Hi, I'd like us to build a first-person-view quadcopter that carries a stripped cinema camera. The buyers are small aerial-filming crews who chase cars and skiers. They bring their own camera and get the aircraft from us ready to fly. I expect about 100 a year, and each should cost us no more than 1,100 dollars to build, without camera, lens and recorder drive.

The camera is a bare 4K core, 68 mm wide, 58 high and 60 from its back to the lens flange, so it needs a new housing. It has a Micro Four Thirds mount and a 1/4-20 thread in its base, and takes 16 W at 12 V. With a 7.5 mm lens and a USB-C recorder drive of 39 x 42 x 7 mm it's about 430 g. Crews must be able to set its tilt anywhere from 15 to 30 degrees up, and the pilot's own 19 mm camera from 15 to 35. They steady the footage in software, but I want no propeller in the shot and no motor shake. Ready to fly it should stay under 2.3 kg, with thrust of at least 2.5 times its weight. A battery should last five minutes, half a minute of that flat out, and land with a fifth left.

With propellers, long aerials and battery off, it has to go into a case of 350 x 300 x 270 mm inside. Keep the blades 50 mm off the ground, and let it take 100 N on one corner in a banked landing. Crews break arms, so they must be able to swap one on location with hex keys, leaving camera and electronics in place. It flies in dry weather up to 40 °C. We have the usual drone builder's workshop: cutting, machining, printing and an electronics bench, plus suppliers for composites, mouldings, castings, bent sheet and finishing.

## Design

**What the flying asks for**

I plan on 1.9 kg, or 18.6 N. A cautious tally of the metal airframe comes nearer 2.07 kg, or 20.3 N, so 2.5 times the weight means 51 N. The load cases are:
- 20 N up at each rotor.
- 25 N down on the camera mount. If all rotors peaked together, 0.56 kg x 80 N / 1.9 kg = 24 N.
- 100 N up on one landing toe.

**Rotors, view and stance**

1. **Seven-inch propellers, 216 mm apart fore and aft and 260 mm across.**
   - I estimate 20 A in hover. Five minutes then take 4.5 x 20/60 + 0.5 x 90/60 = 2.25 Ah. A six-cell 3.5 Ah pack gives 2.8 Ah with a fifth left.
   - Five-inch propellers need about 1.4 times the power for the same thrust. Within the 90 A that the XT90 plug bears they would give 57 x (5/7)^(2/3) = 46 N, where the seven-inch ones give 57 N and 51 N is needed.
   - Ten-inch ones don't fit the case: 254 + a 20 mm gap + a 33.5 mm motor = 308 mm.

2. **Motors of 1,300 rpm/V, driving directly, with the pack held to 90 A.**
   - Four rotors at 20 N would draw about 150 A, more than the XT90 plug bears. At 90 A they give 80 x (90/150)^(2/3) = 57 N.
   - Each motor then needs 0.27 x 14.25/20 = 0.19 N m, against 0.20 rated. That 4% rests on an estimate: winding heat flat out must be measured at 40 °C, and a bigger motor fitted if it's too high. One motor may go to 20 N and 0.27 N m to steer; its peak is 0.37.
   - At that peak each of its four M3 screws sees 370 / (4 x 9.5) = 9.7 N of shear.
   - The motor's two 4 x 9 x 4 bearings also carry the 20 N of thrust. Their life is to be tested.

3. **Propellers under the arms.** The worst view is at 10° of tilt. From the lens front, a front blade tip is then 116 mm ahead and 113 mm below. In the camera's own axes that is 94 ahead and 132 below, so it lands 7.5 x 132/94 = 10.5 mm from the image centre. The sensor ends at 6 mm, and even seen from 40 mm further back in the lens the tip lands at 7.4 mm. Above the arms, the same tip would land at 5.5 mm, in the picture.

4. **The battery is the landing leg.** Two straps run round the bottom plate, the pack and a thin H-shaped landing plate with four nylon shoes. Separate legs would be 57 mm long and need their own fixings; these straps are there anyway. The price is that landing loads pass through the pack. This stays open: if cells dent in the landing test, the pack needs a stiff shell. A toe's bar is 8 x 4 mm where it starts to widen, 37 mm from the load: 100 x 37 / (8 x 4²/6) = 173 MPa, against a yield near 500.

**A frame that lets go of a broken arm**

5. **Aluminium 7075-T6 for plates, arms and links.** Carbon laminate has little more than half the density, but it costs more and the mass limit leaves room. The cost aim decides. The metal also spreads the video transmitter's 8 W.

6. **Arms slide into a slot between two 2 mm plates.**
   - Ten spacers hold the slot at 7.1 mm for a 7 mm arm. Two M3 screws from below clamp each arm. They lie outside the side covers, where a hex key reaches them. Arms bolted through the board stack would mean opening the electronics for each swap.
   - Rolled plate varies too much for this slot, so the arm is faced. Arm and spacer each hold ±0.03 mm. With the seat's depth held as closely, that leaves 0.01 to 0.19 mm of play for the screws to close.
   - Bending stress is highest at the first lightening pocket: 20 x 65 / 43 mm³ = 30 MPa. I estimate that the arm rings at 140 Hz, below the 183 Hz of hover (11,000 rpm).

**Tilt without play, picture without shake**

7. **A separate deck on four silicone dampers** carries the camera mount. It floats 6 mm above the top plate.

8. **A tray pivoted at the rear and propped by two 32 mm links.**
   - The links' upper pins slide in rails under the tray and are squeezed against a cross bar. A curved slot at the same radius would need cheeks over 40 mm tall.
   - The range is 10 to 35°, and the slot ends stop it.
   - I take the camera's centre of mass as 50 mm ahead of the pivot and 50 above. At 10° it then puts 25 x 41/72 = 14 N across the rails. The links lie only 9° off the tray there, so 14 / tan 9° = 88 N tries to slide the bar, or 44 N a side. One face under a 500 N screw holds 75 N at a friction of 0.15.
   - All tilt screws have a nylon patch, so they keep their setting when eased.

**Power, heat and leads in a 25 mm bay**

9. **Speed controller and flight controller share four screws on silicone grommets.** Motor wires are soldered to pads that stay open until the flight controller goes on. The flight controller is our own board, with 9 V for video and 5 V for the radios. A fused regulator makes 12 V, 2 A for the cinema camera. Its inlet and outlet have different plugs, so the two can't be swapped.

10. **The transmitter is bedded on the middle plate,** which leads its heat to the arms. The side covers stop short of nose and tail to let air past. The battery socket faces aft and 30° down, toward the pack's leads.

**How the pieces are made**

- Plates, arms and links are routed from sheet; none needs a tool of its own.
- Lugs, rails and brackets are milled on their side. Cross bar, spacers and damper sleeves are turned.
- Nose, tail, mast, covers, aerial holders, saddles, shoes, cradle, camera housing and drive pocket are sintered from PA12. At 100 a year, a 5,000 dollar mould would add 50 dollars to each aircraft in its first year. Crush ribs in nose, tail, covers and shoes take up the powder process's scatter.
- The two pads are cut from rubber sheet.
- Flight controller and camera regulator are FR4 boards, placed and reflowed on our electronics bench.
- Bought: motors, propellers, speed controller, radios, pilot camera, battery, standoffs, dampers, straps, lead sleeves and screws.

**Assembly and field service**

1. Press nuts into the clamp plates; fit the transmitter, regulator posts and spacers; close the slot.
2. Slide in the aerial holders and arms; add six of the eight standoffs, the mast and the motors.
3. Fit the speed controller and tail; slip the sleeves over the battery leads; solder these and the motor wires; add the regulator and flight controller.
4. Mount the deck, whose two front screws also hold the last two standoffs, then the nose, side covers and bottom plate.
5. Build camera and tray aside, lower them between the brackets, and add links and cross bar.
6. Fit the lens, camera leads and aerials, then strap on the battery with the landing plate. Propellers go on last.

To swap an arm, first pull the battery plug, then take out four motor screws and two arm screws, and open two hook-and-loop straps. The motor stays on its wires, with its propeller on. On a rear arm the straps also hold the antenna's saddle. It is 37 mm long for them: 26 mm would leave only 5.5 mm on each side of the antenna, and a strap is 10 mm wide.

**Against the brief**

- 100 a year: met; no piece we make needs a mould.
- 1,100 dollars: not costed; the parts list has to be priced before release. Aluminium sheet, sintered nylon and bought motors serve it.
- Camera, lens and drive: mounts met. Size isn't shown: the housing is 66.4 mm wide inside, and takes a 68 mm core only if that includes the USB socket's nose, as drawn. Measure a core first, or widen the housing. The supply is rated for 24 W at 12 V, against 16 W for the camera.
- Tilt: met, 10 to 35° for the cinema camera (15 to 30 asked) and 10 to 40° for the pilot's (15 to 35).
- No propeller in shot: met, at least 7.4 mm against 6 at the lowest tilt.
- No motor shake: to be tested, above all at 8,400 rpm, where a descent meets the arm's 140 Hz; the remedy is softer dampers, as a stiffer arm would ring nearer to hover.
- Under 2.3 kg: to be tested by weighing; estimated at 1.9 to 2.07 kg.
- Thrust of 2.5 times the weight: to be tested; 57/20.3 = 2.8 at the heavier estimate.
- Five minutes: to be tested; 2.25 of 2.8 Ah.
- Case: met, 294 x 250 x 187 mm with the camera at 35°, in 350 x 300 x 270.
- Blades 50 mm off the ground: met, about 59 mm.
- 100 N on one corner: the landing plate meets it; shoe, straps and pack are to be tested.
- Arm swap with hex keys: met. They are the only tools, as the straps open by hand; tape and ties would have to be cut and replaced each time. A new motor needs soldering.
- 40 °C: to be tested. I expect the camera regulator's converter near 125 °C at 2 A in air of 45 °C, which is its weak spot. Such chips are usually rated to 125 °C, so it needs a heat path to the middle plate or a converter with less loss.

There are two more weak points. The main supply has no fuse, because a blown one would stop the rotors in the air. But a shorted lead could set the pack alight, so the battery leads wear braided polyester sleeves, 0.4 mm thick, from pack to plug and from socket to speed controller. They keep the leads from rubbing through on the metal frame. Packs are ordered with theirs on, and spare ones need them too. Sintered nylon also gives less in a crash than a rubbery plastic would. That is still open: nose, mast and aerial holders need a drop test, and the softer plastic if they crack.

design.py (build123d, millimetres) builds the pieces and their assembly, and ends with product, the parts list, where each made piece names the folder of its shop programs. Its other words: bodies: what moves as one, the first standing still; joins: how the copies of a body hold; joints: a tree, each at 0 in the pose drawn; holds_by: the pair that keeps a setting, or hand, or load; stops: copies that meet at the end of a range; loops: pins that close a linkage; cables: drawn only; order: each copy with the way it comes from, and how far; show: about six seconds of the product at work; yearly: how many are made in a year; spec: the ratings, loads, sizes and flows of such a product; drives: what moves each axis; balances: it walks, flies, swims or balances; tolerances: datums, sizes and fits that matter, by piece. Part 1 of 3:

FILE: design.py
"""2.0: a seven-inch pusher quadcopter that carries a stripped cinema camera. X to the nose, Y to the left."""

import math

from build123d import *


# Rotors
MOTOR_X, MOTOR_Y = 108, 130
ARM_ANGLE = math.degrees(math.atan2(MOTOR_Y, MOTOR_X))
ARM_REACH = math.hypot(MOTOR_X, MOTOR_Y)
CORNERS = {"front left": (1, 1), "front right": (1, -1), "rear left": (-1, 1), "rear right": (-1, -1)}
BLADE_HEADINGS = {"front left": 45, "front right": 110, "rear left": 80, "rear right": 75}

PLATE_T, THIN_T, ARM_T, SKID_T = 3, 2, 7, 4
ARM_PLAY, LEAD_IN = 0.1, 0.5  # an arm slides in between two plates, and its screws take up the play
FACE_BAND = 0.02  # plus or minus, on each face of the arm and each end of a spacer: 0.03 on thickness and length
M3_CLEAR, M2_CLEAR, CLINCH_HOLE, M3_SINK = 3.2, 2.2, 4.2, 6.72

# Levels over the floor
SKID_Z, SKID_PAD_T, PACK_PAD_T, BAY_H, DAMPER_GAP = 4, 1, 2, 25, 6
PACK_L, PACK_W, PACK_H, PACK_R, PACK_X = 136, 44, 46, 5, -2
SLEEVE_MOUTH = (26, 34, 12)
CELLS, SLEEVE_T, END_PAD, END_PAD_T = 6, 0.5, (40, 42, 4), 4
CELL_T = (PACK_W - 2 * SLEEVE_T - 1) / CELLS
PACK_Z = SKID_Z + SKID_T + SKID_PAD_T
BOTTOM_Z = PACK_Z + PACK_H + PACK_PAD_T
BAY_Z = BOTTOM_Z + PLATE_T
MIDDLE_Z = BAY_Z + BAY_H
ARM_Z = MIDDLE_Z + THIN_T
TOP_Z = ARM_Z + ARM_T + ARM_PLAY
TOP_FACE = TOP_Z + THIN_T
DECK_Z = TOP_FACE + DAMPER_GAP
DECK_FACE = DECK_Z + THIN_T

# Hole patterns of the body
STACK = 30.5  # board stack, 30.5 mm square
MID_POST, END_POST, POST_D = (35, 22), (89, 15.5), 6
HOLDER_BOLT_Y, SPACER_SEAT = 26, (POST_D + 0.1, 0.5)
SPACER_L = TOP_Z - ARM_Z + SPACER_SEAT[1]
REAR_DAMPER = (-60, 14)
WAIST_Y = 31
VTX_X, VTX_PITCH, VTX_W, VTX_H = 59, 25.5, 33, 13  # video transmitter, 25.5 mm square
REGULATOR_X, REGULATOR_L, REGULATOR_W, REGULATOR_POST = -60, 30, 32, 15
REGULATOR_HOLES, REGULATOR_PLUG_Y = [(8, 13), (-8, -13)], 9
RECEIVER_X, BUZZER_X = -65, 33
RECEIVER_WAY, CAMERA_WAY, WAY_D, DUCT = (-31, -14.5), (-77.5, -12), 8, (7, 12, 3)  # cable ways

# Arms
ARM_W, ARM_PAD_D, ARM_NECK, ARM_SHOULDER, ARM_SHOULDER_W = 14, 31, 78, 54, 24
ARM_ROOT, ARM_ROOT_W, ARM_BOLT = 24.6, 19.5, (47, 5.5)  # the root runs between a spacer and the aerial holder, and stops on the stack's spacer
ARM_POCKET, ARM_POCKETS, ARM_POCKET_FROM, ARM_RIB = (21, 10, 5), 2, 104, 3  # only where the arm hardly bends: it keeps 53 N/mm at the motor, and rings at 140 Hz
MOTOR_PCD, SHAFT_RELIEF = 19, 8  # the mount of 28 mm stator motors, sold as "19 x 19": four M3 on a 19 mm circle, measured between opposite holes
ARM_STRAP_W, ARM_STRAP_T, ARM_STRAP_PITCH = 10, 0.8, 26  # two thin hook-and-loop straps on each arm
PHASE_D, PHASE_PITCH = 2, 2.2

# Motor, from its mounting face toward the propeller
BELL_D, BELL_BORE, BELL_FROM, BELL_TO, CAP_TO, PROP_SEAT, SHAFT_END = 33.5, 31.5, 7, 14.5, 18.5, 21, 35
BASE_D, BASE_T, TUBE_D, TUBE_TO = 27, 3.5, 11, 16
STATOR_D, STATOR_FROM, STATOR_H, SLOTS, POLES, AIR_GAP = 28, 7.5, 7, 12, 14, 0.4
BEARING_D, BEARING_BORE, BEARING_W, BEARING_AT = 9, 4, 4, (3, 12)  # 684 ZZ
HUB_D, HUB_H, PROP_BORE = 13, 7, 5
BLADE = [(4, 7, 3.6, 35), (14, 11, 2.2, 33), (28, 16.5, 1.7, 26), (45, 17.5, 1.4, 19), (62, 15, 1.1, 14), (78, 10.5, 0.9, 11), (86, 6.5, 0.7, 10), (89, 2.5, 0.5, 10)]  # radius, chord, thickness, angle

# Board stack
BOARD_T, GROMMET_H, GROMMET_D, GROMMET_HOLE, CLINCH_H, NUT_H = 1.6, 7.4, 5.2, 4.1, 1.5, 2.4  # the 8 mm grommets are drawn squeezed
ESC_L, ESC_W, FC_W, BOARD_R = 44.5, 41, 40, 3
PAD_T, PACK_PAD_Y, SPARE_PAD_Y, PHASE_PAD_X, PHASE_PAD_PITCH = 0.3, 8, 1.5, 6, 4  # solder pads, all on the speed controller's underside
CAN_D, CAN_L, CAN_X, CAN_TIE_X, LEG_D, LEG_PITCH = 12.5, 20, -27, -37, 0.6, 5
CAN_Z = MIDDLE_Z - CAN_D / 2
ESC_SEAT = MIDDLE_Z - CLINCH_H - GROMMET_H
FC_SEAT = ESC_SEAT - NUT_H - GROMMET_H
ESC_Z, FC_Z = (seat + (GROMMET_H - BOARD_T) / 2 for seat in (ESC_SEAT, FC_SEAT))
REGULATOR_Z = MIDDLE_Z - REGULATOR_POST
FC_PLUGS = {"esc": (1, 4.5), "buzzer": (1, -6.5), "gps": (-1, 4.5), "receiver": (-1, -6)}  # edge, y

WALL, PRINT_GAP, BAY_END = 1.6, 0.3, 83.5
POST_BORE, FITTING_H = POST_D + 0.5, BAY_H - 0.25
RIB_R, RIB_NIP, BEAD_NIP = 0.6, 0.15, 0.05
COVER_Y, COVER_END_Y, COVER_SLOT, COVER_VENT = 26.5, 19.5, (58, 10), 2.5
PILOT_AT, PILOT_TILT, PILOT_W, PILOT_LENS = (96, BAY_Z + 20), 25, 19, 14
PILOT_RANGE, FRICTION_T = (10, 40), 0.8  # the 1 mm friction washers are drawn squeezed
PILOT_LOOP_R, PILOT_LOOP_X, PILOT_LOOP_H = 6, 72, 5.5  # its lead has a slack loop under the transmitter, for the tilt and to plug it before the nose goes on
NOSE_R, CHEEK_R, NOSE_W, HOOD_W = 17, 14.5, 41, 24
TAIL_X, TAIL_W, TAIL_BACK, TAIL_NECK = -98, 41, 5, 22
SOCKET_FACE, SOCKET_TILT = (38, 15), 30  # the socket looks aft and down, toward the battery's leads
XT90_W, XT90_H, XT90_PITCH, SOCKET_FLANGE, SOCKET_SCREWS = 21, 10.4, 11, (35, 12, 2), 28  # XT90
MAST_FOOT, MAST_SEAT = (14, 41, 11), 4
MAST_ROWS = [(6, -1, 11, 22), (14, -6, 15, 20), (26, -13, 15.5, 18), (38, -16.5, 15, 18), (47, -18, 17, 20)]  # height, x, length, width
MAST_HEAD_AT, MAST_HEAD, MAST_HEAD_TILT, GPS = (-19, 45.5), (27, 26, 9), 8, (22, 22, 7)
AERIAL_AT, AERIAL_LEAN, AERIAL_L, SMA_D, SMA_HEX, SMA_WALL, SMA_FACE = (41.5, TOP_FACE - 0.5), 26, 203, 6.35, 8, 3, 8  # SMA, 1/4-36
COAX_NOTCH = (7, 4)
TEE_AT, TEE_HALF, TEE_HUB, SADDLE_L, SADDLE_T = 100, 72, (8, 9, 5), 37, 2

# Landing plate, straps
SKID_X, SKID_HALF, SKID_SPAN, SKID_SPINE, SKID_BAR, SKID_ROOT = 7, 72, 63, 32, 8, 12
SHOE_L, SHOE_W, SHOE_H, SHOE_TOE = 38, 12, 10, 3
SHOE_RIB_AT, SHOE_NIP = 5, 0.04  # ribs take up the shoes' play
SHOE_SOLE, TONGUE_L, TONGUE_W, TONGUE_T = 1.3, 13, 3, 1.6  # the shoes' catch
NUB_H, NUB_ON, NUB_OFF, NUB_SEAT = 0.7, 22, 50, (5, 1)  # its slopes for pushing on and pulling off
STRAP_XS, STRAP_W, STRAP_T, BUCKLE_Z, BUCKLE_H, SEWN_END = (56, -50), 16, 1.5, 19, 8, 10
PLUG_AT, PLUG_WAY, PLUG_L = (-143, 18, 48), (-19, 8, 23), 29
BALANCE_AT, BALANCE_WAY = (-115, 12, 19), (-10, 2, -7)

# Camera mount
BUSH_D, BUSH_NECK, BUSH_TOP, SLEEVE_D, FLANGE_T, WASHER_T = 10, 7, 3, 5, 1, 0.8  # bush and ring are drawn squeezed, 9.5 of gel to 8
SLEEVE_L = DAMPER_GAP + THIN_T + BUSH_TOP
PIVOT_X, PIVOT_Z, TILT = -19, DECK_FACE + 4, 25
TILT_RANGE = (10, 35)  # any lower and the links would near their dead centre
LUG_Y, LUG_W, LUG_H, LUG_R, LUG_SCREWS, LUG_TAIL = 29, 6, 6, 3.5, (6, 12.5), 16
LINK_X, LINK_L, LINK_W = 21.5, 32, 8.5
LINK_Z, LINK_Y = DECK_FACE + LUG_H, LUG_Y + LUG_W / 2
SIDE_PLAY = 0.05  # lets the tray in between its brackets; the pivot screws take it up
BRACKET_SCREWS, BRACKET_H = (-8, -21), 10
BRACKET_Y = LINK_Y + SIDE_PLAY + LUG_W / 2
RAIL_SCREWS, RAIL_FROM, RAIL_TO, RAIL_DROP = (64.5, 70.5), 52.5, 76, 4
BAR_D, BAR_THREAD, BAR_DRILLED, EDGE_BREAK = 6, 10, 12, 0.2
BAR_L = 2 * LUG_Y - LUG_W

# Cinema camera, from the pivot: X along the lens, Z up from the tray
TRAY_FROM, TRAY_TO, TRAY_W = -5, 75, 64
TRAY_FACE = LUG_H + THIN_T
TRIPOD_X, TRIPOD_D, TRIPOD_L, THUMB_D = 27, 6.35, 22.2, 20  # 1/4-20
CRADLE_TOP, CRADLE_SEAT, HEEL = 25, 2, (21, 54, 13)
CASE_BACK, CASE_SPLIT, CASE_SHOULDER, CASE_NECK, CASE_FRONT = 3, 21, 32, 39, 62
CASE_W, CASE_H, CASE_R, CASE_Z, CASE_WALL = 70, 64, 10, 52, 1.8
CASE_TOP, CASE_SCREWS = CASE_Z + CASE_H / 2, (57, 51)
SNOUT_W, SNOUT_R, LENS_Z = 60, 26, 49.5
INLET_X, INLET, INLET_SLOTS = 12, (9, 35), 7  # the fan draws from below
PANEL, PANEL_Y, PANEL_FIELD = (5, 42, 58), 3, (32, 48, 0.4)
PORT_X, POWER_Z, USB_Z, HDMI_Z, BUTTON_ZS = 13, 36, 51, 66, (40, 52, 64)
MOUNT_X, MOUNT_D, THROAT_D, BAYONET_D, BAYONET_TURN = 66, 50, 38, 42, 55  # Micro Four Thirds
POCKET_FROM, POCKET, POCKET_Z, DRIVE = 2, (42, 46, 11), 89, (39, 42, 7)
POCKET_SCREWS = [(TRIPOD_X, PANEL_Y + side * 10) for side in (1, -1)]
DRIVE_PORT_Y = -11
CATCH_Y, CATCH_L, CATCH_W, CATCH_H, CATCH_PRESS, THUMB_NOTCH = 1.5, 16, 8, 0.8, 0.2, (12, 15)
CAMERA_STRAP_X, CAMERA_STRAP_LEAN, CAMERA_BUCKLE_Z = 43.5, 6, 40
USB_C, USB_TONGUE = (8.3, 2.5), (8.34, 2.54)  # USB-C; the tongue is drawn into the socket's springs
USB_OUT, USB_IN, USB_GRIP = 6.65, 6.2, 13  # USB-C: the tongue stands 6.65 out of its grip, and enters 6.2
POWER_ELBOW, POWER_END = (PORT_X, -41, POWER_Z), (-3, -63, 16)

UP = (Align.CENTER, Align.CENTER, Align.MIN)
DOWN = (Align.CENTER, Align.CENTER, Align.MAX)


def four(x, y):
    return [(a * x, b * y) for a, b in CORNERS.values()]


def pair(x, y):
    return [(x, y), (x, -y)]


def level(places, z, turn=Rot(0, 0, 0)):
    return [Pos(x, y, z) * turn for x, y in places]


def outward(x, y, z):
    """A place on the left and one on the right, each with its Z pointing out."""
    return [Pos(x, side * y, z) * Rot(-90 * side, 0, 0) for side in (1, -1)]


STACK_HOLES = four(STACK / 2, STACK / 2)
POSTS = four(*MID_POST) + four(*END_POST)
DAMPERS = pair(*MID_POST) + pair(*REAR_DAMPER)
ARM_BOLTS = [p for place in pair(*ARM_BOLT) for p in four(*tuple(Vector(place).rotate(Axis.Z, ARM_ANGLE))[:2])]
HOLDER_BOLTS = pair(0, HOLDER_BOLT_Y)
CLINCHES = STACK_HOLES + HOLDER_BOLTS + pair(*REAR_DAMPER)
SPACERS = STACK_HOLES + four(*MID_POST) + pair(*REAR_DAMPER)
VTX_HOLES = [(VTX_X + x, y) for x, y in four(VTX_PITCH / 2, VTX_PITCH / 2)]
REGULATOR_POSTS = [(REGULATOR_X + x, -y) for x, y in REGULATOR_HOLES]
MOTOR_HOLES = four(MOTOR_PCD / math.sqrt(8), MOTOR_PCD / math.sqrt(8))
DECK_SCREWS = [p for s in LUG_SCREWS for p in pair(LINK_X - s, LUG_Y)] + [p for s in BRACKET_SCREWS for p in pair(PIVOT_X + s, BRACKET_Y)]
CRADLE_SCREWS = [p for s in LUG_SCREWS for p in pair(s, LUG_Y)]
TRAY_SCREWS = [p for s in RAIL_SCREWS for p in pair(s, LUG_Y)]
CASE_HOLES = [(y, CASE_Z + z) for y, z in four(CASE_SCREWS[0] / 2, CASE_SCREWS[1] / 2)]


def clamp_station(tilt):
    """How far along the tray the links' upper pin stands at this tilt."""
    foot = Vector(LINK_X - PIVOT_X, LINK_Z - PIVOT_Z).rotate(Axis.Z, -tilt)
    return foot.X + math.sqrt(LINK_L**2 - foot.Y**2)


SLOT_FROM, SLOT_TO = clamp_station(TILT_RANGE[1]), clamp_station(TILT_RANGE[0])


def outline(corners, plane=Plane.XY):
    """A face through corners (x, y, radius)."""
    points, ends = [Vector(x, y) for x, y, _ in corners], []
    with BuildLine() as line:
        for before, corner, after, (_, _, radius) in zip(points[-1:] + points, points, points[1:] + points[:1], corners):
            back, ahead = (before - corner).normalized(), (after - corner).normalized()
            setback = radius / math.tan(math.radians(back.get_angle(ahead)) / 2)
            ends.append((corner + back * setback, corner + ahead * setback))
            if radius:
                TangentArc(*ends[-1], tangent=-back)
        for (_, start), (end, _) in zip(ends, ends[1:] + ends[:1]):
            Line(start, end)
    face = Face(Wire(line.edges()))
    return plane * (face if face.normal_at().Z > 0 else -face)


def both_sides(corners):
    """The corners of the left half, nose to tail, and their mirror images."""
    return corners + [(x, -y, r) for x, y, r in reversed(corners)]


def both_ends(corners):
    return corners + [(-x, y, r) for x, y, r in reversed(corners)]


def across(x, z=0):
    """The plane across the aircraft at x: its X is the aircraft's Y."""
    return Plane((x, 0, z), x_dir=(0, 1, 0), z_dir=(1, 0, 0))


# ---------------------------------------------------------------- routed plates

CLAMP_LOBE = [(43, 33, 8), (27, 46, 8), (11, 42, 5), (10, WAIST_Y, 2)]
STACK_VENT = (30, 18, 6)  # over the speed controller


def make_arm():
    """The motor's side is up. Two screws from below hold it, so that it is changed with deck and boards in place."""
    length, width, depth = ARM_POCKET
    side = [(ARM_REACH, ARM_W / 2, 0), (ARM_NECK, ARM_W / 2, 30), (ARM_SHOULDER, ARM_SHOULDER_W / 2, 20), (ARM_BOLT[0] - 2, ARM_SHOULDER_W / 2, 6),
            (ARM_BOLT[0] - 5.5, ARM_ROOT_W / 2, 4), (ARM_ROOT, ARM_ROOT_W / 2, 3)]
    with BuildPart() as arm:
        with BuildSketch() as plan:
            add(outline(both_sides(side)))
            with Locations((ARM_REACH, 0)):
                Circle(ARM_PAD_D / 2)
            fillet(plan.vertices().filter_by_position(Axis.X, ARM_REACH - ARM_PAD_D / 2, ARM_REACH - 1), 15)
        extrude(amount=ARM_T)
        chamfer(arm.faces().sort_by(Axis.Z)[-1].edges(), LEAD_IN)
        with BuildSketch(Plane.XY.offset(ARM_T)):
            with Locations(*[(ARM_POCKET_FROM + length / 2 + k * (length + ARM_RIB), 0) for k in range(ARM_POCKETS)]):
                RectangleRounded(length, width, 4)
            with Locations(((ARM_ROOT + ARM_BOLT[0]) / 2 - 1, 0)):
                RectangleRounded(14, 12, 4)
        extrude(amount=-depth, mode=Mode.SUBTRACT)
        with Locations(*pair(*ARM_BOLT)):
            Hole(M3_CLEAR / 2)
        with Locations((ARM_REACH, 0)):
            Hole(SHAFT_RELIEF / 2)
            with Locations(*MOTOR_HOLES):
                Hole(M3_CLEAR / 2)
    return arm.part


def make_middle_plate():
    """It is whole over the video transmitter, whose heat it leads to the arms and the propellers' wash."""
    fork = [(79, HOOD_W / 2 + PRINT_GAP, 2), (94, HOOD_W / 2 + PRINT_GAP, 2), (94, 20, 4)]
    with BuildPart() as plate:
        with BuildSketch():
            add(outline(both_sides(fork + both_ends([(45, 22.5, 4), *CLAMP_LOBE]) + [(-96, 20.5, 5)])))
            with Locations(RECEIVER_WAY, CAMERA_WAY):
                Circle(WAY_D / 2, mode=Mode.SUBTRACT)
            with Locations((-END_POST[0], 0)):
                RectangleRounded(*DUCT, mode=Mode.SUBTRACT)
            RectangleRounded(*STACK_VENT, mode=Mode.SUBTRACT)
        extrude(amount=THIN_T)
        with Locations(*[(x, y, THIN_T) for x, y in SPACERS]):
            Hole(SPACER_SEAT[0] / 2, SPACER_SEAT[1])
        with Locations(*POSTS, *ARM_BOLTS, *pair(CAN_TIE_X, CAN_D / 2 + 0.9)):
            Hole(M3_CLEAR / 2)
        with Locations(*CLINCHES):
            Hole(CLINCH_HOLE / 2)
        with Locations(*VTX_HOLES, *REGULATOR_POSTS):
            Hole(M2_CLEAR / 2)
    return plate.part


def make_top_plate():
    """The arms' side is up."""
    with BuildPart() as plate:
        with BuildSketch():
            add(outline(both_sides([(36, 7, 8), (43, 16, 5), *both_ends(CLAMP_LOBE), (-44, 21, 4), (-67, 20.5, 6)])))
            RectangleRounded(*STACK_VENT, mode=Mode.SUBTRACT)
            with Locations((-44, 0)):
                RectangleRounded(30, 16, 6, mode=Mode.SUBTRACT)
        extrude(amount=THIN_T)
        chamfer(plate.faces().sort_by(Axis.Z)[-1].outer_wire().edges(), LEAD_IN)
        with Locations(*SPACERS, *HOLDER_BOLTS):
            Hole(M3_CLEAR / 2)
        with Locations(*ARM_BOLTS):
            Hole(CLINCH_HOLE / 2)
    return plate.part


def make_bottom_plate():
    """The battery's side is up."""
    with BuildPart() as plate:
        with BuildSketch():
            add(outline(both_sides(both_ends([(96, 20, 5), (68, PACK_W / 2, 10), (40.3, PACK_W / 2, 1.6), (39, 27, 3)]))))
            with GridLocations(2 * 75, 0, 2, 1):
                RectangleRounded(16, 22, 5, mode=Mode.SUBTRACT)  # air passes the ends of the battery
            with GridLocations(32, 0, 4, 1):
                RectangleRounded(27, 26, 5, mode=Mode.SUBTRACT)
        extrude(amount=PLATE_T)
        with Locations(*four(*END_POST)):
            Hole(M3_CLEAR / 2)
        with Locations(*[(x, y, PLATE_T) for x, y in four(*MID_POST)]):
            CounterSinkHole(M3_CLEAR / 2, M3_SINK / 2, counter_sink_angle=90)  # no head stands out over the battery
    return plate.part


def make_deck():
    edge = BRACKET_Y + 4.5
    with BuildPart() as deck:
        with BuildSketch():
            add(outline(both_sides([(35, 8, 8), (43, 16, 5), (43, 28, 6), (24, 33.5, 8), (-8, 33.5, 4), (-12, edge, 3), (-47, edge, 4), (-53, 22, 6), (-68, 21, 6)])))
            with Locations((2, 0), (-33, 0)):
                RectangleRounded(26, 38, 7, mode=Mode.SUBTRACT)
        extrude(amount=THIN_T)
        with Locations(*DAMPERS):
            Hole(BUSH_NECK / 2)
        with Locations(*DECK_SCREWS):
            Hole(M3_CLEAR / 2)
    return deck.part


def make_tray():
    with BuildPart() as tray:
        with BuildSketch():
            add(outline(both_sides([(TRAY_TO, TRAY_W / 2, 2), (4, TRAY_W / 2, 5), (TRAY_FROM, TRAY_W / 2 - 2, 3)])))
            with Locations((INLET_X, 0)):
                RectangleRounded(INLET[0] + 3, INLET[1] + 2, 4, mode=Mode.SUBTRACT)  # air to the camera
        extrude(amount=THIN_T)
        with Locations(*CRADLE_SCREWS, *TRAY_SCREWS):
            Hole(M3_CLEAR / 2)
        with Locations((TRIPOD_X, 0)):
            Hole(3.3)
    return tray.part


def make_link():
    with BuildPart() as link:
        with BuildSketch():
            SlotCenterPoint((LINK_L / 2, 0), (LINK_L, 0), LINK_W)
        extrude(amount=PLATE_T / 2, both=True)
        with Locations((0, 0), (LINK_L, 0)):
            Hole(M3_CLEAR / 2)
    return link.part


def make_landing_plate():
    """The floor's side is up. Each bar widens toward its root."""
    end, root, mouth = SKID_HALF + SKID_BAR / 2, SKID_HALF - SKID_BAR / 2, SKID_SPAN + SHOE_TOE - SHOE_L
    bar = [(root + SKID_ROOT, SKID_SPINE / 2 - 2, 10), (end, mouth - 2, 10), (end, SKID_SPAN, 2), (root, SKID_SPAN, 2), (root, SKID_SPINE / 2, 3)]
    with BuildPart() as plate:
        with BuildSketch():
            add(outline(both_sides(both_ends(bar))))
            with GridLocations(28, 0, 3, 1):
                RectangleRounded(24, 20, 6, mode=Mode.SUBTRACT)
        extrude(amount=SKID_T)
        with Locations(*[(x, y, SKID_T) for x, y in four(SKID_HALF, SKID_SPAN - TONGUE_L)]):
            Hole(NUB_SEAT[0] / 2, NUB_SEAT[1])
    return plate.part


def make_pack_pad():
    with BuildPart() as pad:
        with BuildSketch():
            RectangleRounded(PACK_L - 14, PACK_W - 10, 4)
        extrude(amount=PACK_PAD_T)
    return pad.part


def make_skid_pad():
    """It overlaps all of the landing plate that lies under the battery: the spine and the root of the rear bars."""
    bar, side = SKID_X - SKID_HALF + SKID_BAR / 2 + 3 - PACK_X, SKID_SPINE / 2 + 1.5
    with BuildPart() as pad:
        with BuildSketch():
            add(outline(both_sides([(PACK_L / 2, side, 2), (bar, side, 2), (bar, PACK_W / 2, 2), (-PACK_L / 2, PACK_W / 2, 2)])))
        extrude(amount=SKID_PAD_T)
    return pad.part


# ---------------------------------------------------------------- milled and turned aluminium

def make_lug():
    """The pivot screw's thread on the origin, the seat on top; two hang under the tray and two stand on the deck."""
    with BuildPart() as lug:
        profile = [(-LUG_R, LUG_H, 0), (-LUG_R, -LUG_R, LUG_R - 0.1), (8, -LUG_R, 6), (LUG_TAIL, -1.5, 2), (LUG_TAIL, LUG_H, 0)]
        extrude(outline(profile, Plane.XZ), amount=LUG_W / 2, both=True)
        with Locations(Plane.XZ):
            Hole(1.5)
        with Locations(*[(x, 0) for x in LUG_SCREWS]):
            Hole(1.5)
    return lug.part


def make_tilt_rail():
    with BuildPart() as rail:
        profile = [(RAIL_FROM, LUG_H, 0), (RAIL_FROM, -RAIL_DROP, 3.5), (RAIL_TO, -RAIL_DROP, 3.5), (RAIL_TO, LUG_H, 0)]
        extrude(outline(profile, Plane.XZ), amount=LUG_W / 2, both=True)
        with BuildSketch(Plane.XZ), Locations(((SLOT_FROM + SLOT_TO) / 2, 0)):
            SlotOverall(SLOT_TO - SLOT_FROM + 3.04, M3_CLEAR)  # its ends stop the tilt
        extrude(amount=LUG_W, both=True, mode=Mode.SUBTRACT)
        with Locations(*[(x, 0, LUG_H) for x in RAIL_SCREWS]):
            Hole(1.5, LUG_H)
    return rail.part


def make_pivot_bracket():
    foot = DECK_FACE - PIVOT_Z
    with BuildPart() as bracket:
        profile = [(6, foot, 0), (5, 4, 3), (-4, foot + BRACKET_H, 8), (-25, foot + BRACKET_H, 4), (-27, foot, 0)]
        extrude(outline(profile, Plane.XZ), amount=LUG_W / 2, both=True)
        chamfer(bracket.faces().filter_by(Axis.Y).edges(), LEAD_IN)
        with Locations(Plane.XZ):
            Hole(M3_CLEAR / 2)
        with Locations(*[(x, 0) for x in BRACKET_SCREWS]):
            Hole(1.5)
    return bracket.part


def tube(outside, bore, length, edge=EDGE_BREAK):
    with BuildPart() as part:
        Cylinder(outside / 2, length, align=UP)
        if edge:
            chamfer(part.edges().filter_by(GeomType.CIRCLE), edge)
        Hole(bore / 2)
    return part.part


def make_cross_bar():
    with BuildPart() as bar:
        Cylinder(BAR_D / 2, BAR_L)
        chamfer(bar.edges().filter_by(GeomType.CIRCLE), EDGE_BREAK)
        with Locations(Pos(0, 0, BAR_L / 2), Pos(0, 0, -BAR_L / 2) * Rot(180, 0, 0)):
            Hole(1.5, BAR_THREAD)
            Hole(1.25, BAR_DRILLED)
    return bar.part


def make_damper_sleeve():
    """Its flange spreads the screw's force on the top plate, and carries the gel."""
    with BuildPart() as sleeve:
        Cylinder(BUSH_D / 2, FLANGE_T, align=UP)
        Cylinder(SLEEVE_D / 2, SLEEVE_L, align=UP)
        rims = sleeve.edges().filter_by(GeomType.CIRCLE).group_by(Axis.Z)
        chamfer(rims[0] + rims[-1], EDGE_BREAK)
        Hole(M3_CLEAR / 2)
    return sleeve.part


def make_plate_spacer():
    return tube(POST_D, M3_CLEAR, SPACER_L)


# ---------------------------------------------------------------- printed fittings

def crush_rib():
    """A short rib that tapers to both ends, half sunk in the wall that carries it."""
    return spun([(0, -2), (0.1, -2), (RIB_R, -0.3), (RIB_R, 0.3), (0.1, 2), (0, 2)])


def post_bore():
    """The room for a standoff, which enters from above; near each end three ribs grip it."""
    mouth = BAY_H + BEAD_NIP
    with BuildPart() as bore:
        Cylinder(POST_BORE / 2, mouth, align=UP)
        with Locations((0, 0, mouth)):
            Cone(POST_BORE / 2, POST_BORE / 2 + 0.3, LEAD_IN, align=DOWN)
        with Locations((0, 0, 3.5), (0, 0, BAY_H - 4)), PolarLocations(POST_D / 2 - RIB_NIP + RIB_R, 3):
            add(crush_rib(), mode=Mode.SUBTRACT)
    return bore.part


def post_bead():
    """The bead round a bore, which the plates crush as they seat on the standoff."""
    with BuildPart() as bead:
        with BuildSketch(Plane.XY.offset(FITTING_H)):
            Circle(POST_BORE / 2 + 1)
        extrude(amount=BAY_H + BEAD_NIP - FITTING_H)
    return bead.part


def make_side_cover():
    """Pressed over the two middle standoffs of one side; cooling air passes its ends."""
    end = BAY_END - COVER_VENT
    face = [(end, COVER_END_Y), (MID_POST[0], MID_POST[1] - 0.5), (29, COVER_Y)]
    posts = [MID_POST, (-MID_POST[0], MID_POST[1])]
    with BuildPart() as cover:
        with BuildSketch():
            outer = face + [(-x, y) for x, y in reversed(face)]
            Polygon(*outer, *[(x, y - WALL) for x, y in reversed(outer)], align=None)
            with Locations(*posts):
                Circle(POST_BORE / 2 + 1.2)
        extrude(amount=FITTING_H)
        with Locations(*[(s * (end - 2), COVER_END_Y - WALL / 2 + 0.1, FITTING_H) for s in (1, -1)]):
            Box(3, 1, BAY_H + BEAD_NIP - FITTING_H, align=UP)  # beads that hold its ends
        with Locations(*posts):
            add(post_bead())
            add(post_bore(), mode=Mode.SUBTRACT)
        with BuildSketch(Plane.XZ):
            with Locations((0, BAY_H)):
                RectangleRounded(COVER_SLOT[0], 2 * COVER_SLOT[1], 2)  # motor wires, coax and cooling air
            with Locations((0, FC_Z + BOARD_T - 2 - BAY_Z)):
                RectangleRounded(24, 12, 2.5, align=(Align.CENTER, Align.MIN))  # USB plug and boot button
            with Locations((53, 0), (-53, 0)):
                Rectangle(25, 2 * STRAP_T + 1)  # battery straps
        extrude(amount=-2 * COVER_Y, mode=Mode.SUBTRACT)
    return cover.part


def make_nose():
    """The pilot camera's pivot on the origin."""
    back, floor, post = BAY_END - PILOT_AT[0], BAY_Z - PILOT_AT[1], END_POST[0] - PILOT_AT[0]
    cheek, lens, low, high = HOOD_W / 2, PILOT_LENS / 2 + PRINT_GAP, PILOT_RANGE[0] + 1, PILOT_RANGE[1] - 1  # the gap is worth a degree at each end
    with BuildPart() as nose:
        with BuildSketch():
            with BuildLine():
                ThreePointArc((CHEEK_R, cheek), (NOSE_R, 0), (CHEEK_R, -cheek))
                Polyline((CHEEK_R, -cheek), (0, -cheek), (0, cheek), (CHEEK_R, cheek))
            make_face()
        revolve(axis=Axis.Y)
        split(bisect_by=across(back))
        wing = [(9, cheek - 1, 0), (-0.5, cheek + 1, 5), (-2.5, NOSE_W / 2, 3), (back, NOSE_W / 2, 3)]
        extrude(outline(both_sides(wing), Plane.XY.offset(floor)), amount=FITTING_H)
        extrude(outline([(0, floor, 0), (10, floor, 0), (10, floor + 10, 0)], Plane.XZ), amount=NOSE_W, both=True, mode=Mode.SUBTRACT)
        with Locations(*outward(0, cheek, 0)):
            Cylinder(2.4, NOSE_W / 2, align=UP, mode=Mode.SUBTRACT)
        with BuildSketch(), Locations(*pair(0, cheek + 5)):
            Rectangle(4.8, 10)  # with the bore, a notch for the pivot screw
        extrude(amount=NOSE_R, mode=Mode.SUBTRACT)
        with BuildSketch(Plane.XZ):
            Circle(11.7)
            Polygon((0, 0), (0, -14), (7, -8), align=None)  # room for the camera's underside at full tilt
            with Locations((0, 11.7)):
                Rectangle(20, 40, align=(Align.MAX, Align.MAX))
        extrude(amount=PILOT_W / 2 + FRICTION_T, both=True, mode=Mode.SUBTRACT)
        with BuildSketch(Plane.XZ):
            Polygon((0, 0), *[tuple(Vector(25, 0).rotate(Axis.Z, a))[:2] for a in (low, high)], align=None)
        extrude(amount=lens, both=True, mode=Mode.SUBTRACT)
        with Locations(Rot(0, 90 - low, 0), Rot(0, 90 - high, 0)):
            Cylinder(lens, 25, align=UP, mode=Mode.SUBTRACT)  # the window's ends stop the lens
        with Locations(*level(pair(post, END_POST[1]), floor)):
            add(post_bead())
            add(post_bore(), mode=Mode.SUBTRACT)
        with Locations(Plane.XZ):
            Hole(1.2)
    return nose.part


TAIL = Pos(-END_POST[0], 0, BAY_Z)
SOCKET_SEAT = Pos(TAIL_X + END_POST[0], 0, 0) * Rot(0, -SOCKET_TILT, 0) * Pos(0, 0, SOCKET_FACE[1] / 2)


def make_tail():
    """The middle of the rear standoffs' feet on the origin; a slanted snout carries the socket."""
    front, face = END_POST[0] - BAY_END, Plane(SOCKET_SEAT * Location(across(0)))
    foot, brow = ((SOCKET_SEAT * Pos(0, 0, s * SOCKET_FACE[1] / 2)).position for s in (-1, 1))
    with BuildPart() as tail:
        with BuildSketch(), Locations((front, 0)):
            RectangleRounded(front + TAIL_BACK, TAIL_W, 1.5, align=(Align.MAX, Align.CENTER))
        extrude(amount=FITTING_H)
        snout = [(0, 0, 0), (0, TAIL_NECK, 0), (-TAIL_BACK, TAIL_NECK, 0), (brow.X, brow.Z, 1), (foot.X, 0, 0)]
        extrude(outline(snout, Plane.XZ), amount=SOCKET_FACE[0] / 2, both=True)
        with BuildSketch(face):
            RectangleRounded(XT90_W + 2 * PRINT_GAP, XT90_H + 2 * PRINT_GAP, 1)
        extrude(amount=BAY_H, mode=Mode.SUBTRACT)
        with BuildSketch(face):
            RectangleRounded(SOCKET_FLANGE[0] + 2 * PRINT_GAP, SOCKET_FLANGE[1] + 2 * PRINT_GAP, 3)
        extrude(amount=SOCKET_FLANGE[2], mode=Mode.SUBTRACT)
        with Locations((front, 0, FITTING_H)):
            Box(front + DUCT[0] / 2, DUCT[1], 8, align=(Align.MAX, Align.CENTER, Align.MAX), mode=Mode.SUBTRACT)  # way for the mast's cable
        with Locations(*pair(0, END_POST[1])):
            add(post_bead())
            add(post_bore(), mode=Mode.SUBTRACT)
        with BuildSketch(face), GridLocations(SOCKET_SCREWS, 0, 2, 1):
            Circle(0.85)
        extrude(amount=8, mode=Mode.SUBTRACT)
    return tail.part


MAST_TOP = Pos(MAST_HEAD_AT[0], 0, MAST_HEAD_AT[1]) * Rot(0, MAST_HEAD_TILT, 0)


def make_mast():
    with BuildPart() as mast:
        for z, x, length, width in MAST_ROWS:
            with BuildSketch(Plane.XY.offset(z)), Locations((x, 0)):
                RectangleRounded(length, width, 4)
        loft()
        with BuildSketch():
            RectangleRounded(*MAST_FOOT[:2], 5)
        extrude(amount=MAST_FOOT[2])
        with BuildSketch(Plane(MAST_TOP)):
            RectangleRounded(*MAST_HEAD[:2], 2.5)
        extrude(amount=MAST_HEAD[2])
        with Locations(MAST_TOP * Pos(0, 0, MAST_HEAD[2] - GPS[2])):
            Box(GPS[0] + 2 * PRINT_GAP, GPS[1] + 2 * PRINT_GAP, 10, align=UP, mode=Mode.SUBTRACT)
            with Locations((-GPS[0] / 2, 0, 1)):
                Box(10, 11, 10, align=UP, mode=Mode.SUBTRACT)  # the receiver's lamp shows here
        for z, x, _, _ in [(-1, 0, 0, 0), *MAST_ROWS[:-1], (MAST_ROWS[-1][0] + 3, *MAST_ROWS[-1][1:])]:
            with BuildSketch(Plane.XY.offset(z)), Locations((x, 0)):
                RectangleRounded(*DUCT)
        loft(mode=Mode.SUBTRACT)
        with Locations(*[(0, y, MAST_FOOT[2]) for _, y in pair(*END_POST)]):
            CounterBoreHole(1.7, 3.2, MAST_FOOT[2] - MAST_SEAT)
    return mast.part


AERIAL_SEAT = Pos(0, *AERIAL_AT) * Rot(-AERIAL_LEAN, 0, 0)


def make_aerial_holder():
    """A wedge between the two clamp plates, whose flanks guide the arms, and a slanted seat for the SMA jack; the middle plate's top on z = 0."""
    seat = Pos(0, 0, -ARM_Z) * AERIAL_SEAT
    with BuildPart() as holder:
        with BuildSketch(Plane.XY.offset(-PLATE_T)), Locations((0, WAIST_Y + PRINT_GAP)):
            Rectangle(16, 10, align=(Align.CENTER, Align.MIN))
            with Locations((0, 10)):
                Circle(8)
        extrude(amount=PLATE_T + TOP_FACE - ARM_Z + 1.5)
        split(bisect_by=Plane(seat), keep=Keep.BOTTOM)
        extrude(outline(both_ends([(2.6, 19, 1), (14, 32.6, 2), (8, 38, 0)])), amount=ARM_T)
        with Locations((0, HOLDER_BOLT_Y)):
            Hole(1.7)
        with BuildSketch(Plane(seat).offset(-SMA_WALL)):
            RegularPolygon(SMA_HEX / 2 + PRINT_GAP, 6, major_radius=False)  # keeps the jack from turning
        extrude(amount=-15, mode=Mode.SUBTRACT)
        with Locations((0, WAIST_Y + PRINT_GAP)):
            Box(*COAX_NOTCH, PLATE_T, align=(Align.CENTER, Align.MIN, Align.MAX), mode=Mode.SUBTRACT)  # opens the jack's pocket toward the bay
        with Locations(seat):
            Hole(SMA_D / 2 + PRINT_GAP, SMA_WALL + 1)
    return holder.part


def make_saddle():
    """Holds a T antenna on its arm; X along the arm."""
    with BuildPart() as saddle:
        with BuildSketch():
            RectangleRounded(SADDLE_L, ARM_W, 1)
        extrude(amount=SADDLE_T)
        hump = TEE_HUB[2] + 2.5
        extrude(outline(both_ends([(7.5, 0, 0), (5, hump, 2)]), Plane.XZ), amount=ARM_W / 2, both=True)
        Box(TEE_HUB[0] + 2 * PRINT_GAP, TEE_HUB[1] + 2 * PRINT_GAP, TEE_HUB[2], align=UP, mode=Mode.SUBTRACT)
        Box(2.6, ARM_W, TEE_HUB[2], align=UP, mode=Mode.SUBTRACT)
        with Locations((-SADDLE_L / 2, 0)):
            Box(SADDLE_L, 1.6, 1.3, align=UP, mode=Mode.SUBTRACT)  # coax
    return saddle.part


def make_shoe():
    """Slides over a tip of the landing plate until its nub clicks into the seat there, and pulls off by hand; Y outward from its mouth."""
    depth, sunk, from_mouth = SHOE_L - SHOE_TOE, RIB_R - SHOE_NIP, (Align.CENTER, Align.MIN, Align.MIN)
    heel = depth - TONGUE_L + math.sqrt(NUB_SEAT[0] ** 2 - TONGUE_W**2) / 2
    crest = heel - NUB_H / math.tan(math.radians(NUB_OFF))
    tip = crest - 0.6 - NUB_H / math.tan(math.radians(NUB_ON))
    with BuildPart() as shoe:
        Box(SHOE_W, SHOE_L, SHOE_H, align=from_mouth)
        fillet(shoe.edges(), 1.2)
        with Locations((0, 0, SKID_Z)):
            Box(SKID_BAR + 2 * PRINT_GAP, depth, SKID_T + PRINT_GAP, align=from_mouth, mode=Mode.SUBTRACT)
        chamfer(shoe.faces().sort_by(Axis.Y)[0].inner_wires()[0].edges(), 0.3)
        with Locations((0, 0, SHOE_SOLE)):
            Box(TONGUE_W + 1.6, depth, SKID_Z - SHOE_SOLE, align=from_mouth, mode=Mode.SUBTRACT)
        tongue = [(depth, 0), (heel, 0), (crest, NUB_H), (crest - 0.6, NUB_H), (tip, 0), (tip, -TONGUE_T), (depth, -TONGUE_T)]
        extrude(outline([(y, SKID_Z + z, 0) for y, z in tongue], Plane.YZ), amount=TONGUE_W / 2, both=True)
        ribs = [(s * (SKID_BAR / 2 + sunk), SKID_T / 2) for s in (1, -1)] + [(s * SKID_BAR / 3, SKID_T + sunk) for s in (1, -1)]
        with Locations(*[Pos(x, y, SKID_Z + z) * Rot(90, 0, 0) for x, z in ribs for y in (SHOE_RIB_AT, depth - SHOE_RIB_AT)]):
            add(crush_rib())
    return shoe.part


# ---------------------------------------------------------------- camera housing

def case_section(x, inset=0):
    """The housing's outline at x: the box up to the shoulder, the snout from the neck on."""
    width, height, radius, z = (CASE_W, CASE_H, CASE_R, CASE_Z) if x <= CASE_SHOULDER else (SNOUT_W, 2 * (LENS_Z - CASE_Z) + CASE_H, SNOUT_R, LENS_Z)
    with BuildSketch(across(x, z)) as section:
        RectangleRounded(width - 2 * inset, height - 2 * inset, radius - inset)
    return section.sketch


def case_body(start, end, inset=0):
    return Solid.make_loft([case_section(x, inset).wire() for x in (start, CASE_SHOULDER, CASE_NECK, end)], ruled=True)


def make_cradle():
    with BuildPart() as cradle:
        with BuildSketch(Plane.XY.offset(TRAY_FACE)):
            add(outline(both_sides([(CASE_FRONT - 0.5, TRAY_W / 2, 3), (1, TRAY_W / 2, 2)])))
        extrude(amount=CRADLE_TOP - TRAY_FACE)
        with BuildSketch(Plane.XY.offset(CRADLE_TOP)), Locations((CASE_BACK - HEEL[0] / 2, 0)):
            RectangleRounded(*HEEL[:2], 3)  # the heel guards the camera's back
        extrude(amount=-HEEL[2])
        add(case_body(CASE_BACK - PRINT_GAP, CASE_FRONT), mode=Mode.SUBTRACT)
        with BuildSketch(Plane.XY.offset(TRAY_FACE)), Locations((INLET_X, 0)):
            RectangleRounded(INLET[0] + 3, INLET[1] + 6, 3)  # air to the camera
        extrude(amount=CRADLE_TOP, mode=Mode.SUBTRACT)
        with BuildSketch(Plane.XY.offset(TRAY_FACE)):
            with Locations(*pair(47, 15)):
                RectangleRounded(24, 27, 3)
            with Locations(*pair(TRIPOD_X - 0.5, 18.5)):
                RectangleRounded(14, 20, 3)
        extrude(amount=10, mode=Mode.SUBTRACT)  # lightening
        with BuildSketch(Plane.XY.offset(CRADLE_TOP - 2)), Locations((CASE_BACK - HEEL[0] / 2 - 1, 0)):
            RectangleRounded(HEEL[0] - 6, HEEL[1] - 4, 2)
        extrude(amount=-HEEL[2], mode=Mode.SUBTRACT)
        with Locations(*[(x, y, CRADLE_TOP) for x, y in CRADLE_SCREWS]):
            Hole(1.7)
        with BuildSketch(Plane.XY.offset(TRAY_FACE + CRADLE_SEAT)), Locations(*pair(sum(LUG_SCREWS) / 2, LUG_Y + 2)):
            RectangleRounded(13, 10.6, 3)
        extrude(amount=CRADLE_TOP, mode=Mode.SUBTRACT)
        with Locations((TRIPOD_X, 0)):
            Hole(3.4)
    return cradle.part


def make_rear_shell():
    with BuildPart() as shell:
        extrude(case_section(CASE_BACK), amount=CASE_SPLIT - CASE_BACK)
        chamfer(shell.faces().sort_by(Axis.X)[0].edges(), 1.5)
        with Locations((CASE_BACK + 2, PANEL_Y, CASE_TOP - 0.5)):
            Box(PANEL[0] + 2, *PANEL[1:], align=(Align.MAX, Align.CENTER, Align.MAX))
        chamfer(shell.faces().sort_by(Axis.X)[0].edges(), 1.2)
        with BuildSketch(across(CASE_BACK - PANEL[0], CASE_TOP - 0.5 - PANEL[2] / 2)), Locations((PANEL_Y, 0)):
            RectangleRounded(*PANEL_FIELD[:2], 1.5)
        extrude(amount=PANEL_FIELD[2], mode=Mode.SUBTRACT)
        extrude(case_section(CASE_BACK + CASE_WALL, CASE_WALL), amount=CASE_SPLIT, mode=Mode.SUBTRACT)
        with Locations((CASE_BACK + CASE_WALL, PANEL_Y, CASE_TOP - 0.5 - CASE_WALL)):
            Box(PANEL[0], PANEL[1] - 2 * CASE_WALL, PANEL[2] - 2 * CASE_WALL, align=(Align.MAX, Align.CENTER, Align.MAX), mode=Mode.SUBTRACT)
        with BuildSketch(across(CASE_BACK + 1.5)), Locations(*CASE_HOLES):
            Circle(3.6)
        extrude(amount=CASE_SPLIT - CASE_BACK - 1.5)
        with Locations(*[Pos(CASE_BACK, y, z) * Rot(0, -90, 0) for y, z in CASE_HOLES]):
            CounterBoreHole(1.2, 2.2, 6)
        with BuildSketch(Plane.XZ):
            with Locations((PORT_X, POWER_Z)):
                Circle(4.2)
            with Locations((CASE_SPLIT, USB_Z)):
                RectangleRounded(2 * (CASE_SPLIT - PORT_X) + 4, 10, 2)  # open to the seam: the shell slides over the socket's nose
            with Locations((PORT_X, HDMI_Z)):
                RectangleRounded(7, 15, 1)
        extrude(amount=CASE_W, mode=Mode.SUBTRACT)
        with BuildSketch(Plane.XZ), Locations((PORT_X, BUTTON_ZS[1])):
            SlotCenterToCenter(BUTTON_ZS[2] - BUTTON_ZS[0], 9, rotation=90)  # a fingertip reaches the three buttons
        extrude(amount=-CASE_W, mode=Mode.SUBTRACT)
        with BuildSketch(), Locations((INLET_X, 0)), GridLocations(0, INLET[1] / INLET_SLOTS, 1, INLET_SLOTS):
            SlotOverall(INLET[0], 3.4)
        extrude(amount=CASE_Z - CASE_H / 2 + CASE_WALL + 1, mode=Mode.SUBTRACT)
    return shell.part


def make_front_shell():
    with BuildPart() as shell:
        add(case_body(CASE_SPLIT, CASE_FRONT))
        chamfer(shell.faces().sort_by(Axis.X)[-1].edges(), 1)
        add(case_body(CASE_SPLIT - 1, CASE_FRONT - CASE_WALL, CASE_WALL), mode=Mode.SUBTRACT)
        with BuildSketch(across(CASE_SPLIT)), Locations(*CASE_HOLES):
            Circle(3.6)
        extrude(amount=8)
        with BuildSketch(Plane.XY.offset(CASE_TOP - 6)), Locations(*POCKET_SCREWS):
            Circle(3.5)
        extrude(amount=5)
        with Locations(*[Pos(CASE_SPLIT, y, z) * Rot(0, -90, 0) for y, z in CASE_HOLES], *[Pos(x, y, CASE_TOP) for x, y in POCKET_SCREWS]):
            Hole(1.5, 5.5)  # heat-set inserts
        with Locations(Pos(CASE_FRONT, 0, LENS_Z) * Rot(0, 90, 0)):
            Hole(MOUNT_D / 2 + PRINT_GAP, 5)
        with BuildSketch(Plane.XZ), Locations(((CASE_SPLIT + CASE_SHOULDER) / 2, CASE_Z)), GridLocations(0, 4.6, 1, 9):
            SlotOverall(8.5, 2.8, rotation=20)  # cooling air crosses the heat sink
        extrude(amount=CASE_W, both=True, mode=Mode.SUBTRACT)
        with Locations((TRIPOD_X, 0, CASE_Z)):
            Cylinder(3.4, CASE_H, align=DOWN, mode=Mode.SUBTRACT)
    return shell.part

def make_drive_pocket():
    """Holds the recorder drive on top of the camera: a springy tongue presses on it and catches it, and two fingers pull it out at the notch."""
    front, middle = POCKET_FROM + POCKET[0], POCKET_Z + POCKET[2] / 2
    top, seat = middle + DRIVE[2] / 2, POCKET_FROM + WALL
    roof, catch, room = top + PRINT_GAP, seat + DRIVE[0] + 0.1, (DRIVE[1] + 2 * PRINT_GAP, DRIVE[2] + PRINT_GAP)
    with BuildPart() as pocket:
        with Locations((POCKET_FROM, PANEL_Y, POCKET_Z)):
            Box(*POCKET, align=(Align.MIN, Align.CENTER, Align.MIN))
        chamfer(pocket.edges().filter_by_position(Axis.X, 0, front - 1), 0.6)
        with BuildSketch(Plane.XY.offset(CASE_TOP)), Locations((18.5, PANEL_Y)):
            RectangleRounded(26, 28, 3)
        extrude(amount=POCKET_Z - CASE_TOP)
        with Locations((seat, PANEL_Y, roof)):
            Box(POCKET[0], *room, align=(Align.MIN, Align.CENTER, Align.MAX), mode=Mode.SUBTRACT)
        chamfer(pocket.faces().sort_by(Axis.X)[-1].inner_wires()[0].edges(), 1)
        with BuildSketch(Plane.XZ), Locations((POCKET_FROM + 19, middle)):
            RectangleRounded(25, 6.5, 1)
        extrude(amount=POCKET[1], mode=Mode.SUBTRACT)
        rib = [(seat, room[0] / 2, 0), (seat, DRIVE[1] / 2, 0), (seat + 2.5, DRIVE[1] / 2, 0), (seat + 4.5, room[0] / 2, 0)]
        for side in (1, -1):
            extrude(outline([(x, PANEL_Y + side * y, r) for x, y, r in rib], Plane.XY.offset(middle)), amount=0.6, both=True)  # ribs take up the side play
        tongue = [(catch - 5, roof), (catch - 2.5, top - CATCH_PRESS), (catch - 1, roof), (catch, roof), (catch, top - CATCH_H), (front + 2, roof + 0.7),
                  (front + 2, POCKET_Z + POCKET[2]), (catch - 5, POCKET_Z + POCKET[2])]
        extrude(outline([(x, z, 0) for x, z in tongue], Plane.XZ.offset(-CATCH_Y)), amount=CATCH_W / 2, both=True)
        with Locations(*[(front, CATCH_Y + side * (CATCH_W + 1) / 2, roof) for side in (1, -1)]):
            Box(CATCH_L, 1, 3, align=(Align.MAX, Align.CENTER, Align.MIN), mode=Mode.SUBTRACT)
        with BuildSketch(Plane.XY.offset(POCKET_Z)), Locations((front, PANEL_Y + room[0] / 2 - THUMB_NOTCH[1] / 2 - 0.5)):
            SlotOverall(2 * THUMB_NOTCH[0], THUMB_NOTCH[1])
        extrude(amount=POCKET[2], mode=Mode.SUBTRACT)
        with Locations(*[(x, y, POCKET_Z + POCKET[2]) for x, y in POCKET_SCREWS]):
            CounterBoreHole(1.2, 2.3, POCKET_Z + POCKET[2] - CASE_TOP - 2.5)
    return pocket.part


# ---------------------------------------------------------------- circuit boards

def make_flight_controller():
    with BuildPart() as board:
        with BuildSketch():
            RectangleRounded(FC_W, FC_W, BOARD_R)
        extrude(amount=BOARD_T)
        with Locations(*STACK_HOLES):
            Hole(GROMMET_HOLE / 2)
    return board.part


def make_camera_regulator():
    with BuildPart() as board:
        with BuildSketch():
            RectangleRounded(REGULATOR_L, REGULATOR_W, BOARD_R)
        extrude(amount=BOARD_T)
        with Locations(*REGULATOR_HOLES):
            Hole(M2_CLEAR / 2)
    return board.part


# ---------------------------------------------------------------- bought: motors and propellers

def spun(profile):
    """A round part from its half section (radius, height)."""
    with BuildPart() as part:
        with BuildSketch(Plane.XZ):
            Polygon(*profile, align=None)
        revolve(axis=Axis.Z)
    return part.part


def make_motor_base():
    with BuildPart() as base:
        with BuildSketch() as foot:
            Circle(BASE_D / 2)
            with PolarLocations(BASE_D / 2 + 1, 4):
                Circle(5.5, mode=Mode.SUBTRACT)
            fillet(foot.vertices(), 1)
        extrude(amount=BASE_T)
        Cylinder(TUBE_D / 2 + 0.8, STATOR_FROM, align=UP)
        Cylinder(TUBE_D / 2, TUBE_TO, align=UP)
        Hole(BEARING_D / 2 - 0.5)
        Cylinder(BEARING_D / 2, BEARING_AT[0] + BEARING_W, align=UP, mode=Mode.SUBTRACT)
        with Locations((0, 0, BEARING_AT[1])):
            Cylinder(BEARING_D / 2, BEARING_W, align=UP, mode=Mode.SUBTRACT)
        with Locations(*MOTOR_HOLES):
            Hole(1.5)
    return base.part


def make_motor_stator():
    with BuildPart() as stator:
        with BuildSketch(Plane.XY.offset(STATOR_FROM)):
            Circle(STATOR_D / 2)
            Circle(STATOR_D / 2 - 0.9, mode=Mode.SUBTRACT)
            with PolarLocations(STATOR_D / 2, SLOTS, 180 / SLOTS):
                Rectangle(3, 1.6, mode=Mode.SUBTRACT)
            with PolarLocations(10, SLOTS):
                Rectangle(7, 1.8)
            Circle(7.2)
            Circle(TUBE_D / 2, mode=Mode.SUBTRACT)
        extrude(amount=STATOR_H)
    return stator.part


def make_motor_winding():
    with BuildPart() as winding:
        with BuildSketch(Plane.XY.offset(STATOR_FROM - 1.6)), PolarLocations(0, SLOTS):
            Polygon((7.6, -1.7), (12.6, -2.8), (12.6, 2.8), (7.6, 1.7), align=None)
        extrude(amount=STATOR_H + 3.2)
        with Locations((0, 0, STATOR_FROM)), PolarLocations(10, SLOTS):
            Box(7, 1.8, STATOR_H, align=UP, mode=Mode.SUBTRACT)
        with BuildSketch(Plane.XY.offset(STATOR_FROM - 2.4)):
            Circle(12)
            Circle(8.5, mode=Mode.SUBTRACT)  # the links between the coils
        extrude(amount=0.8)
    return winding.part


def make_bearing_outer_ring():
    outer, inner = BEARING_D / 2, 2.9
    return spun([(outer, 0), (outer, BEARING_W), (3.8, BEARING_W), (3.8, 3.8), (inner, 3.8), (inner, 0.2), (3.8, 0.2), (3.8, 0)])


def make_bearing_inner_ring():
    return tube(5.7, BEARING_BORE, BEARING_W, 0)


def make_motor_bell():
    with BuildPart() as bell:
        with BuildSketch(Plane.XY.offset(BELL_FROM)):
            Circle(BELL_D / 2)
            Circle(BELL_BORE / 2, mode=Mode.SUBTRACT)
        extrude(amount=BELL_TO - BELL_FROM)
    return bell.part


def make_motor_magnets():
    with BuildPart() as magnets:
        with BuildSketch(Plane.XY.offset(STATOR_FROM)):
            Circle(BELL_BORE / 2)
            Circle(STATOR_D / 2 + AIR_GAP, mode=Mode.SUBTRACT)
            with PolarLocations(BELL_BORE / 2 - 1.2, POLES):
                Rectangle(2, 1.2, mode=Mode.SUBTRACT)  # fourteen arcs on their bed of epoxy
        extrude(amount=STATOR_H)
    return magnets.part


def make_motor_cap():
    rim, hub = BELL_D / 2, HUB_D / 2
    with BuildPart() as cap:
        add(spun([(rim, BELL_TO), (rim, CAP_TO - 0.8), (rim - 0.8, CAP_TO), (hub + 3, CAP_TO + 0.5), (hub, PROP_SEAT - 0.5), (hub, PROP_SEAT), (PROP_BORE / 2, PROP_SEAT),
                  (PROP_BORE / 2, TUBE_TO + 0.5), (hub, TUBE_TO + 0.5), (hub + 1, TUBE_TO + 1), (rim - 1.6, TUBE_TO + 1), (rim - 1.6, BELL_TO)]))
        with BuildSketch(Plane.XY.offset(TUBE_TO)), PolarLocations(0, 6):
            add(outline([(7.8, -2, 1), (14.2, -5.5, 1.5), (14.2, 5.5, 1.5), (7.8, 2, 1)]))
        extrude(amount=PROP_SEAT, mode=Mode.SUBTRACT)
    return cap.part


def make_motor_shaft():
    journal, stud, end = BEARING_BORE / 2, PROP_BORE / 2, BEARING_AT[0]
    return spun([(0, end + 4), (1.25, end + 4), (1.25, end), (journal, end), (journal, TUBE_TO), (stud, TUBE_TO), (stud, SHAFT_END - 0.5), (stud - 0.5, SHAFT_END), (0, SHAFT_END)])


def make_shaft_screw():
    end = BEARING_AT[0]
    return spun([(0, end - 2), (1.6, end - 2), (2.7, end - 0.8), (2.7, end), (1.25, end), (1.25, end + 3.5), (0, end + 3.5)])


def propeller(hand):
    """Three blades of 7 x 4 inches that blow downward; hand 1 turns anticlockwise seen from above."""
    sections = []
    for radius, chord, thick, angle in BLADE:
        with BuildSketch(across(radius, HUB_H / 2).rotated((hand * angle, 0, 0))) as section:
            with BuildLine():
                for bow in (0.8, -0.2):
                    ThreePointArc((-chord / 2, 0), (0, bow * thick), (chord / 2, 0))
            make_face()
        sections.append(section.sketch.wire())
    with BuildPart() as prop:
        Cylinder(HUB_D / 2, HUB_H, align=UP)
        with PolarLocations(0, 3):
            add(Solid.make_loft(sections))
        Hole(PROP_BORE / 2 + 0.02)
    return prop.part


def make_propeller_ccw():
    return propeller(1)


def make_propeller_cw():
    return propeller(-1)


# ---------------------------------------------------------------- bought: electrics

def make_speed_controller():
    with BuildPart() as esc:
        with BuildSketch():
            RectangleRounded(ESC_L, ESC_W, BOARD_R)
        extrude(amount=BOARD_T)
        with Locations((0, 0, -1)), GridLocations(6, 7, 4, 2):
            Box(5, 6, 1, align=UP)
        with Locations(*[(0, y, z) for y in (13.5, -13.5) for z in (-1, BOARD_T)]), GridLocations(6, 0, 4, 1):
            Box(5, 6, 1, align=UP)  # 24 transistors
        with Locations((0, 0, BOARD_T)), GridLocations(12, 10, 2, 2):
            Box(5, 5, 0.9, align=UP)  # one processor a channel
        with Locations((ESC_L / 2 - 2.2, FC_PLUGS["esc"][1], 0)):
            Box(4.4, 10, 2.9, align=DOWN)  # eight-pin socket, JST SH
        with Locations(*pair(3 - ESC_L / 2, PACK_PAD_Y)):
            Box(6, 7, PAD_T, align=DOWN)  # battery pads
        with Locations(*pair(2 - ESC_L / 2, SPARE_PAD_Y)):
            Box(4, 2, PAD_T, align=DOWN)  # spare supply pads
        with Locations(*four(PHASE_PAD_X, ESC_W / 2 - 1.5)), GridLocations(PHASE_PAD_PITCH, 0, 3, 1):
            Box(3, 3, PAD_T, align=DOWN)  # motor pads
        with Locations(*STACK_HOLES):
            Hole(GROMMET_HOLE / 2)
    return esc.part


def make_capacitor():
    """The can's face on the origin; its legs are splayed onto the battery pads."""
    edge, pad_y, pad_z = -ESC_L / 2 - CAN_X, PACK_PAD_Y - 3, ESC_Z - PAD_T - LEG_D / 2 - CAN_Z
    with BuildPart() as can:
        Cylinder(CAN_D / 2, CAN_L, rotation=(0, -90, 0), align=UP)
        fillet(can.edges().filter_by(GeomType.CIRCLE), 0.8)
        for s in (1, -1):
            with BuildLine():
                FilletPolyline((0, s * LEG_PITCH / 2, 0), (1, s * LEG_PITCH / 2, 0), (edge - 0.5, s * pad_y, pad_z), (edge + 4, s * pad_y, pad_z), radius=1)
            with BuildSketch(across(0)), Locations((s * LEG_PITCH / 2, 0)):
                Circle(LEG_D / 2)
            sweep()
    return can.part


def make_video_transmitter():
    with BuildPart() as vtx:
        with BuildSketch():
            RectangleRounded(VTX_W, VTX_W, 3)
        extrude(amount=-VTX_H)
        with Locations((0, 0, -VTX_H)), GridLocations(0, 3.4, 1, 6):
            Box(VTX_W, 1.8, 2, align=UP, mode=Mode.SUBTRACT)
        with Locations(*four(VTX_PITCH / 2, VTX_PITCH / 2)):
            Hole(1, 5)
    return vtx.part


def make_receiver():
    with BuildPart() as receiver:
        Box(20, 13, 4, align=UP)
        fillet(receiver.edges().filter_by(Axis.X), 1)
    return receiver.part


def make_buzzer():
    return spun([(0, 0), (6, 0), (6, -6.5), (5.5, -7), (1, -7), (1, -5), (0, -5)])


def make_satellite_receiver():
    with BuildPart() as gps:
        Box(GPS[0], GPS[1], 3, align=UP)
        with BuildSketch(Plane.XY.offset(3)):
            RectangleRounded(18, 18, 2)  # ceramic patch
        extrude(amount=GPS[2] - 3)
    return gps.part
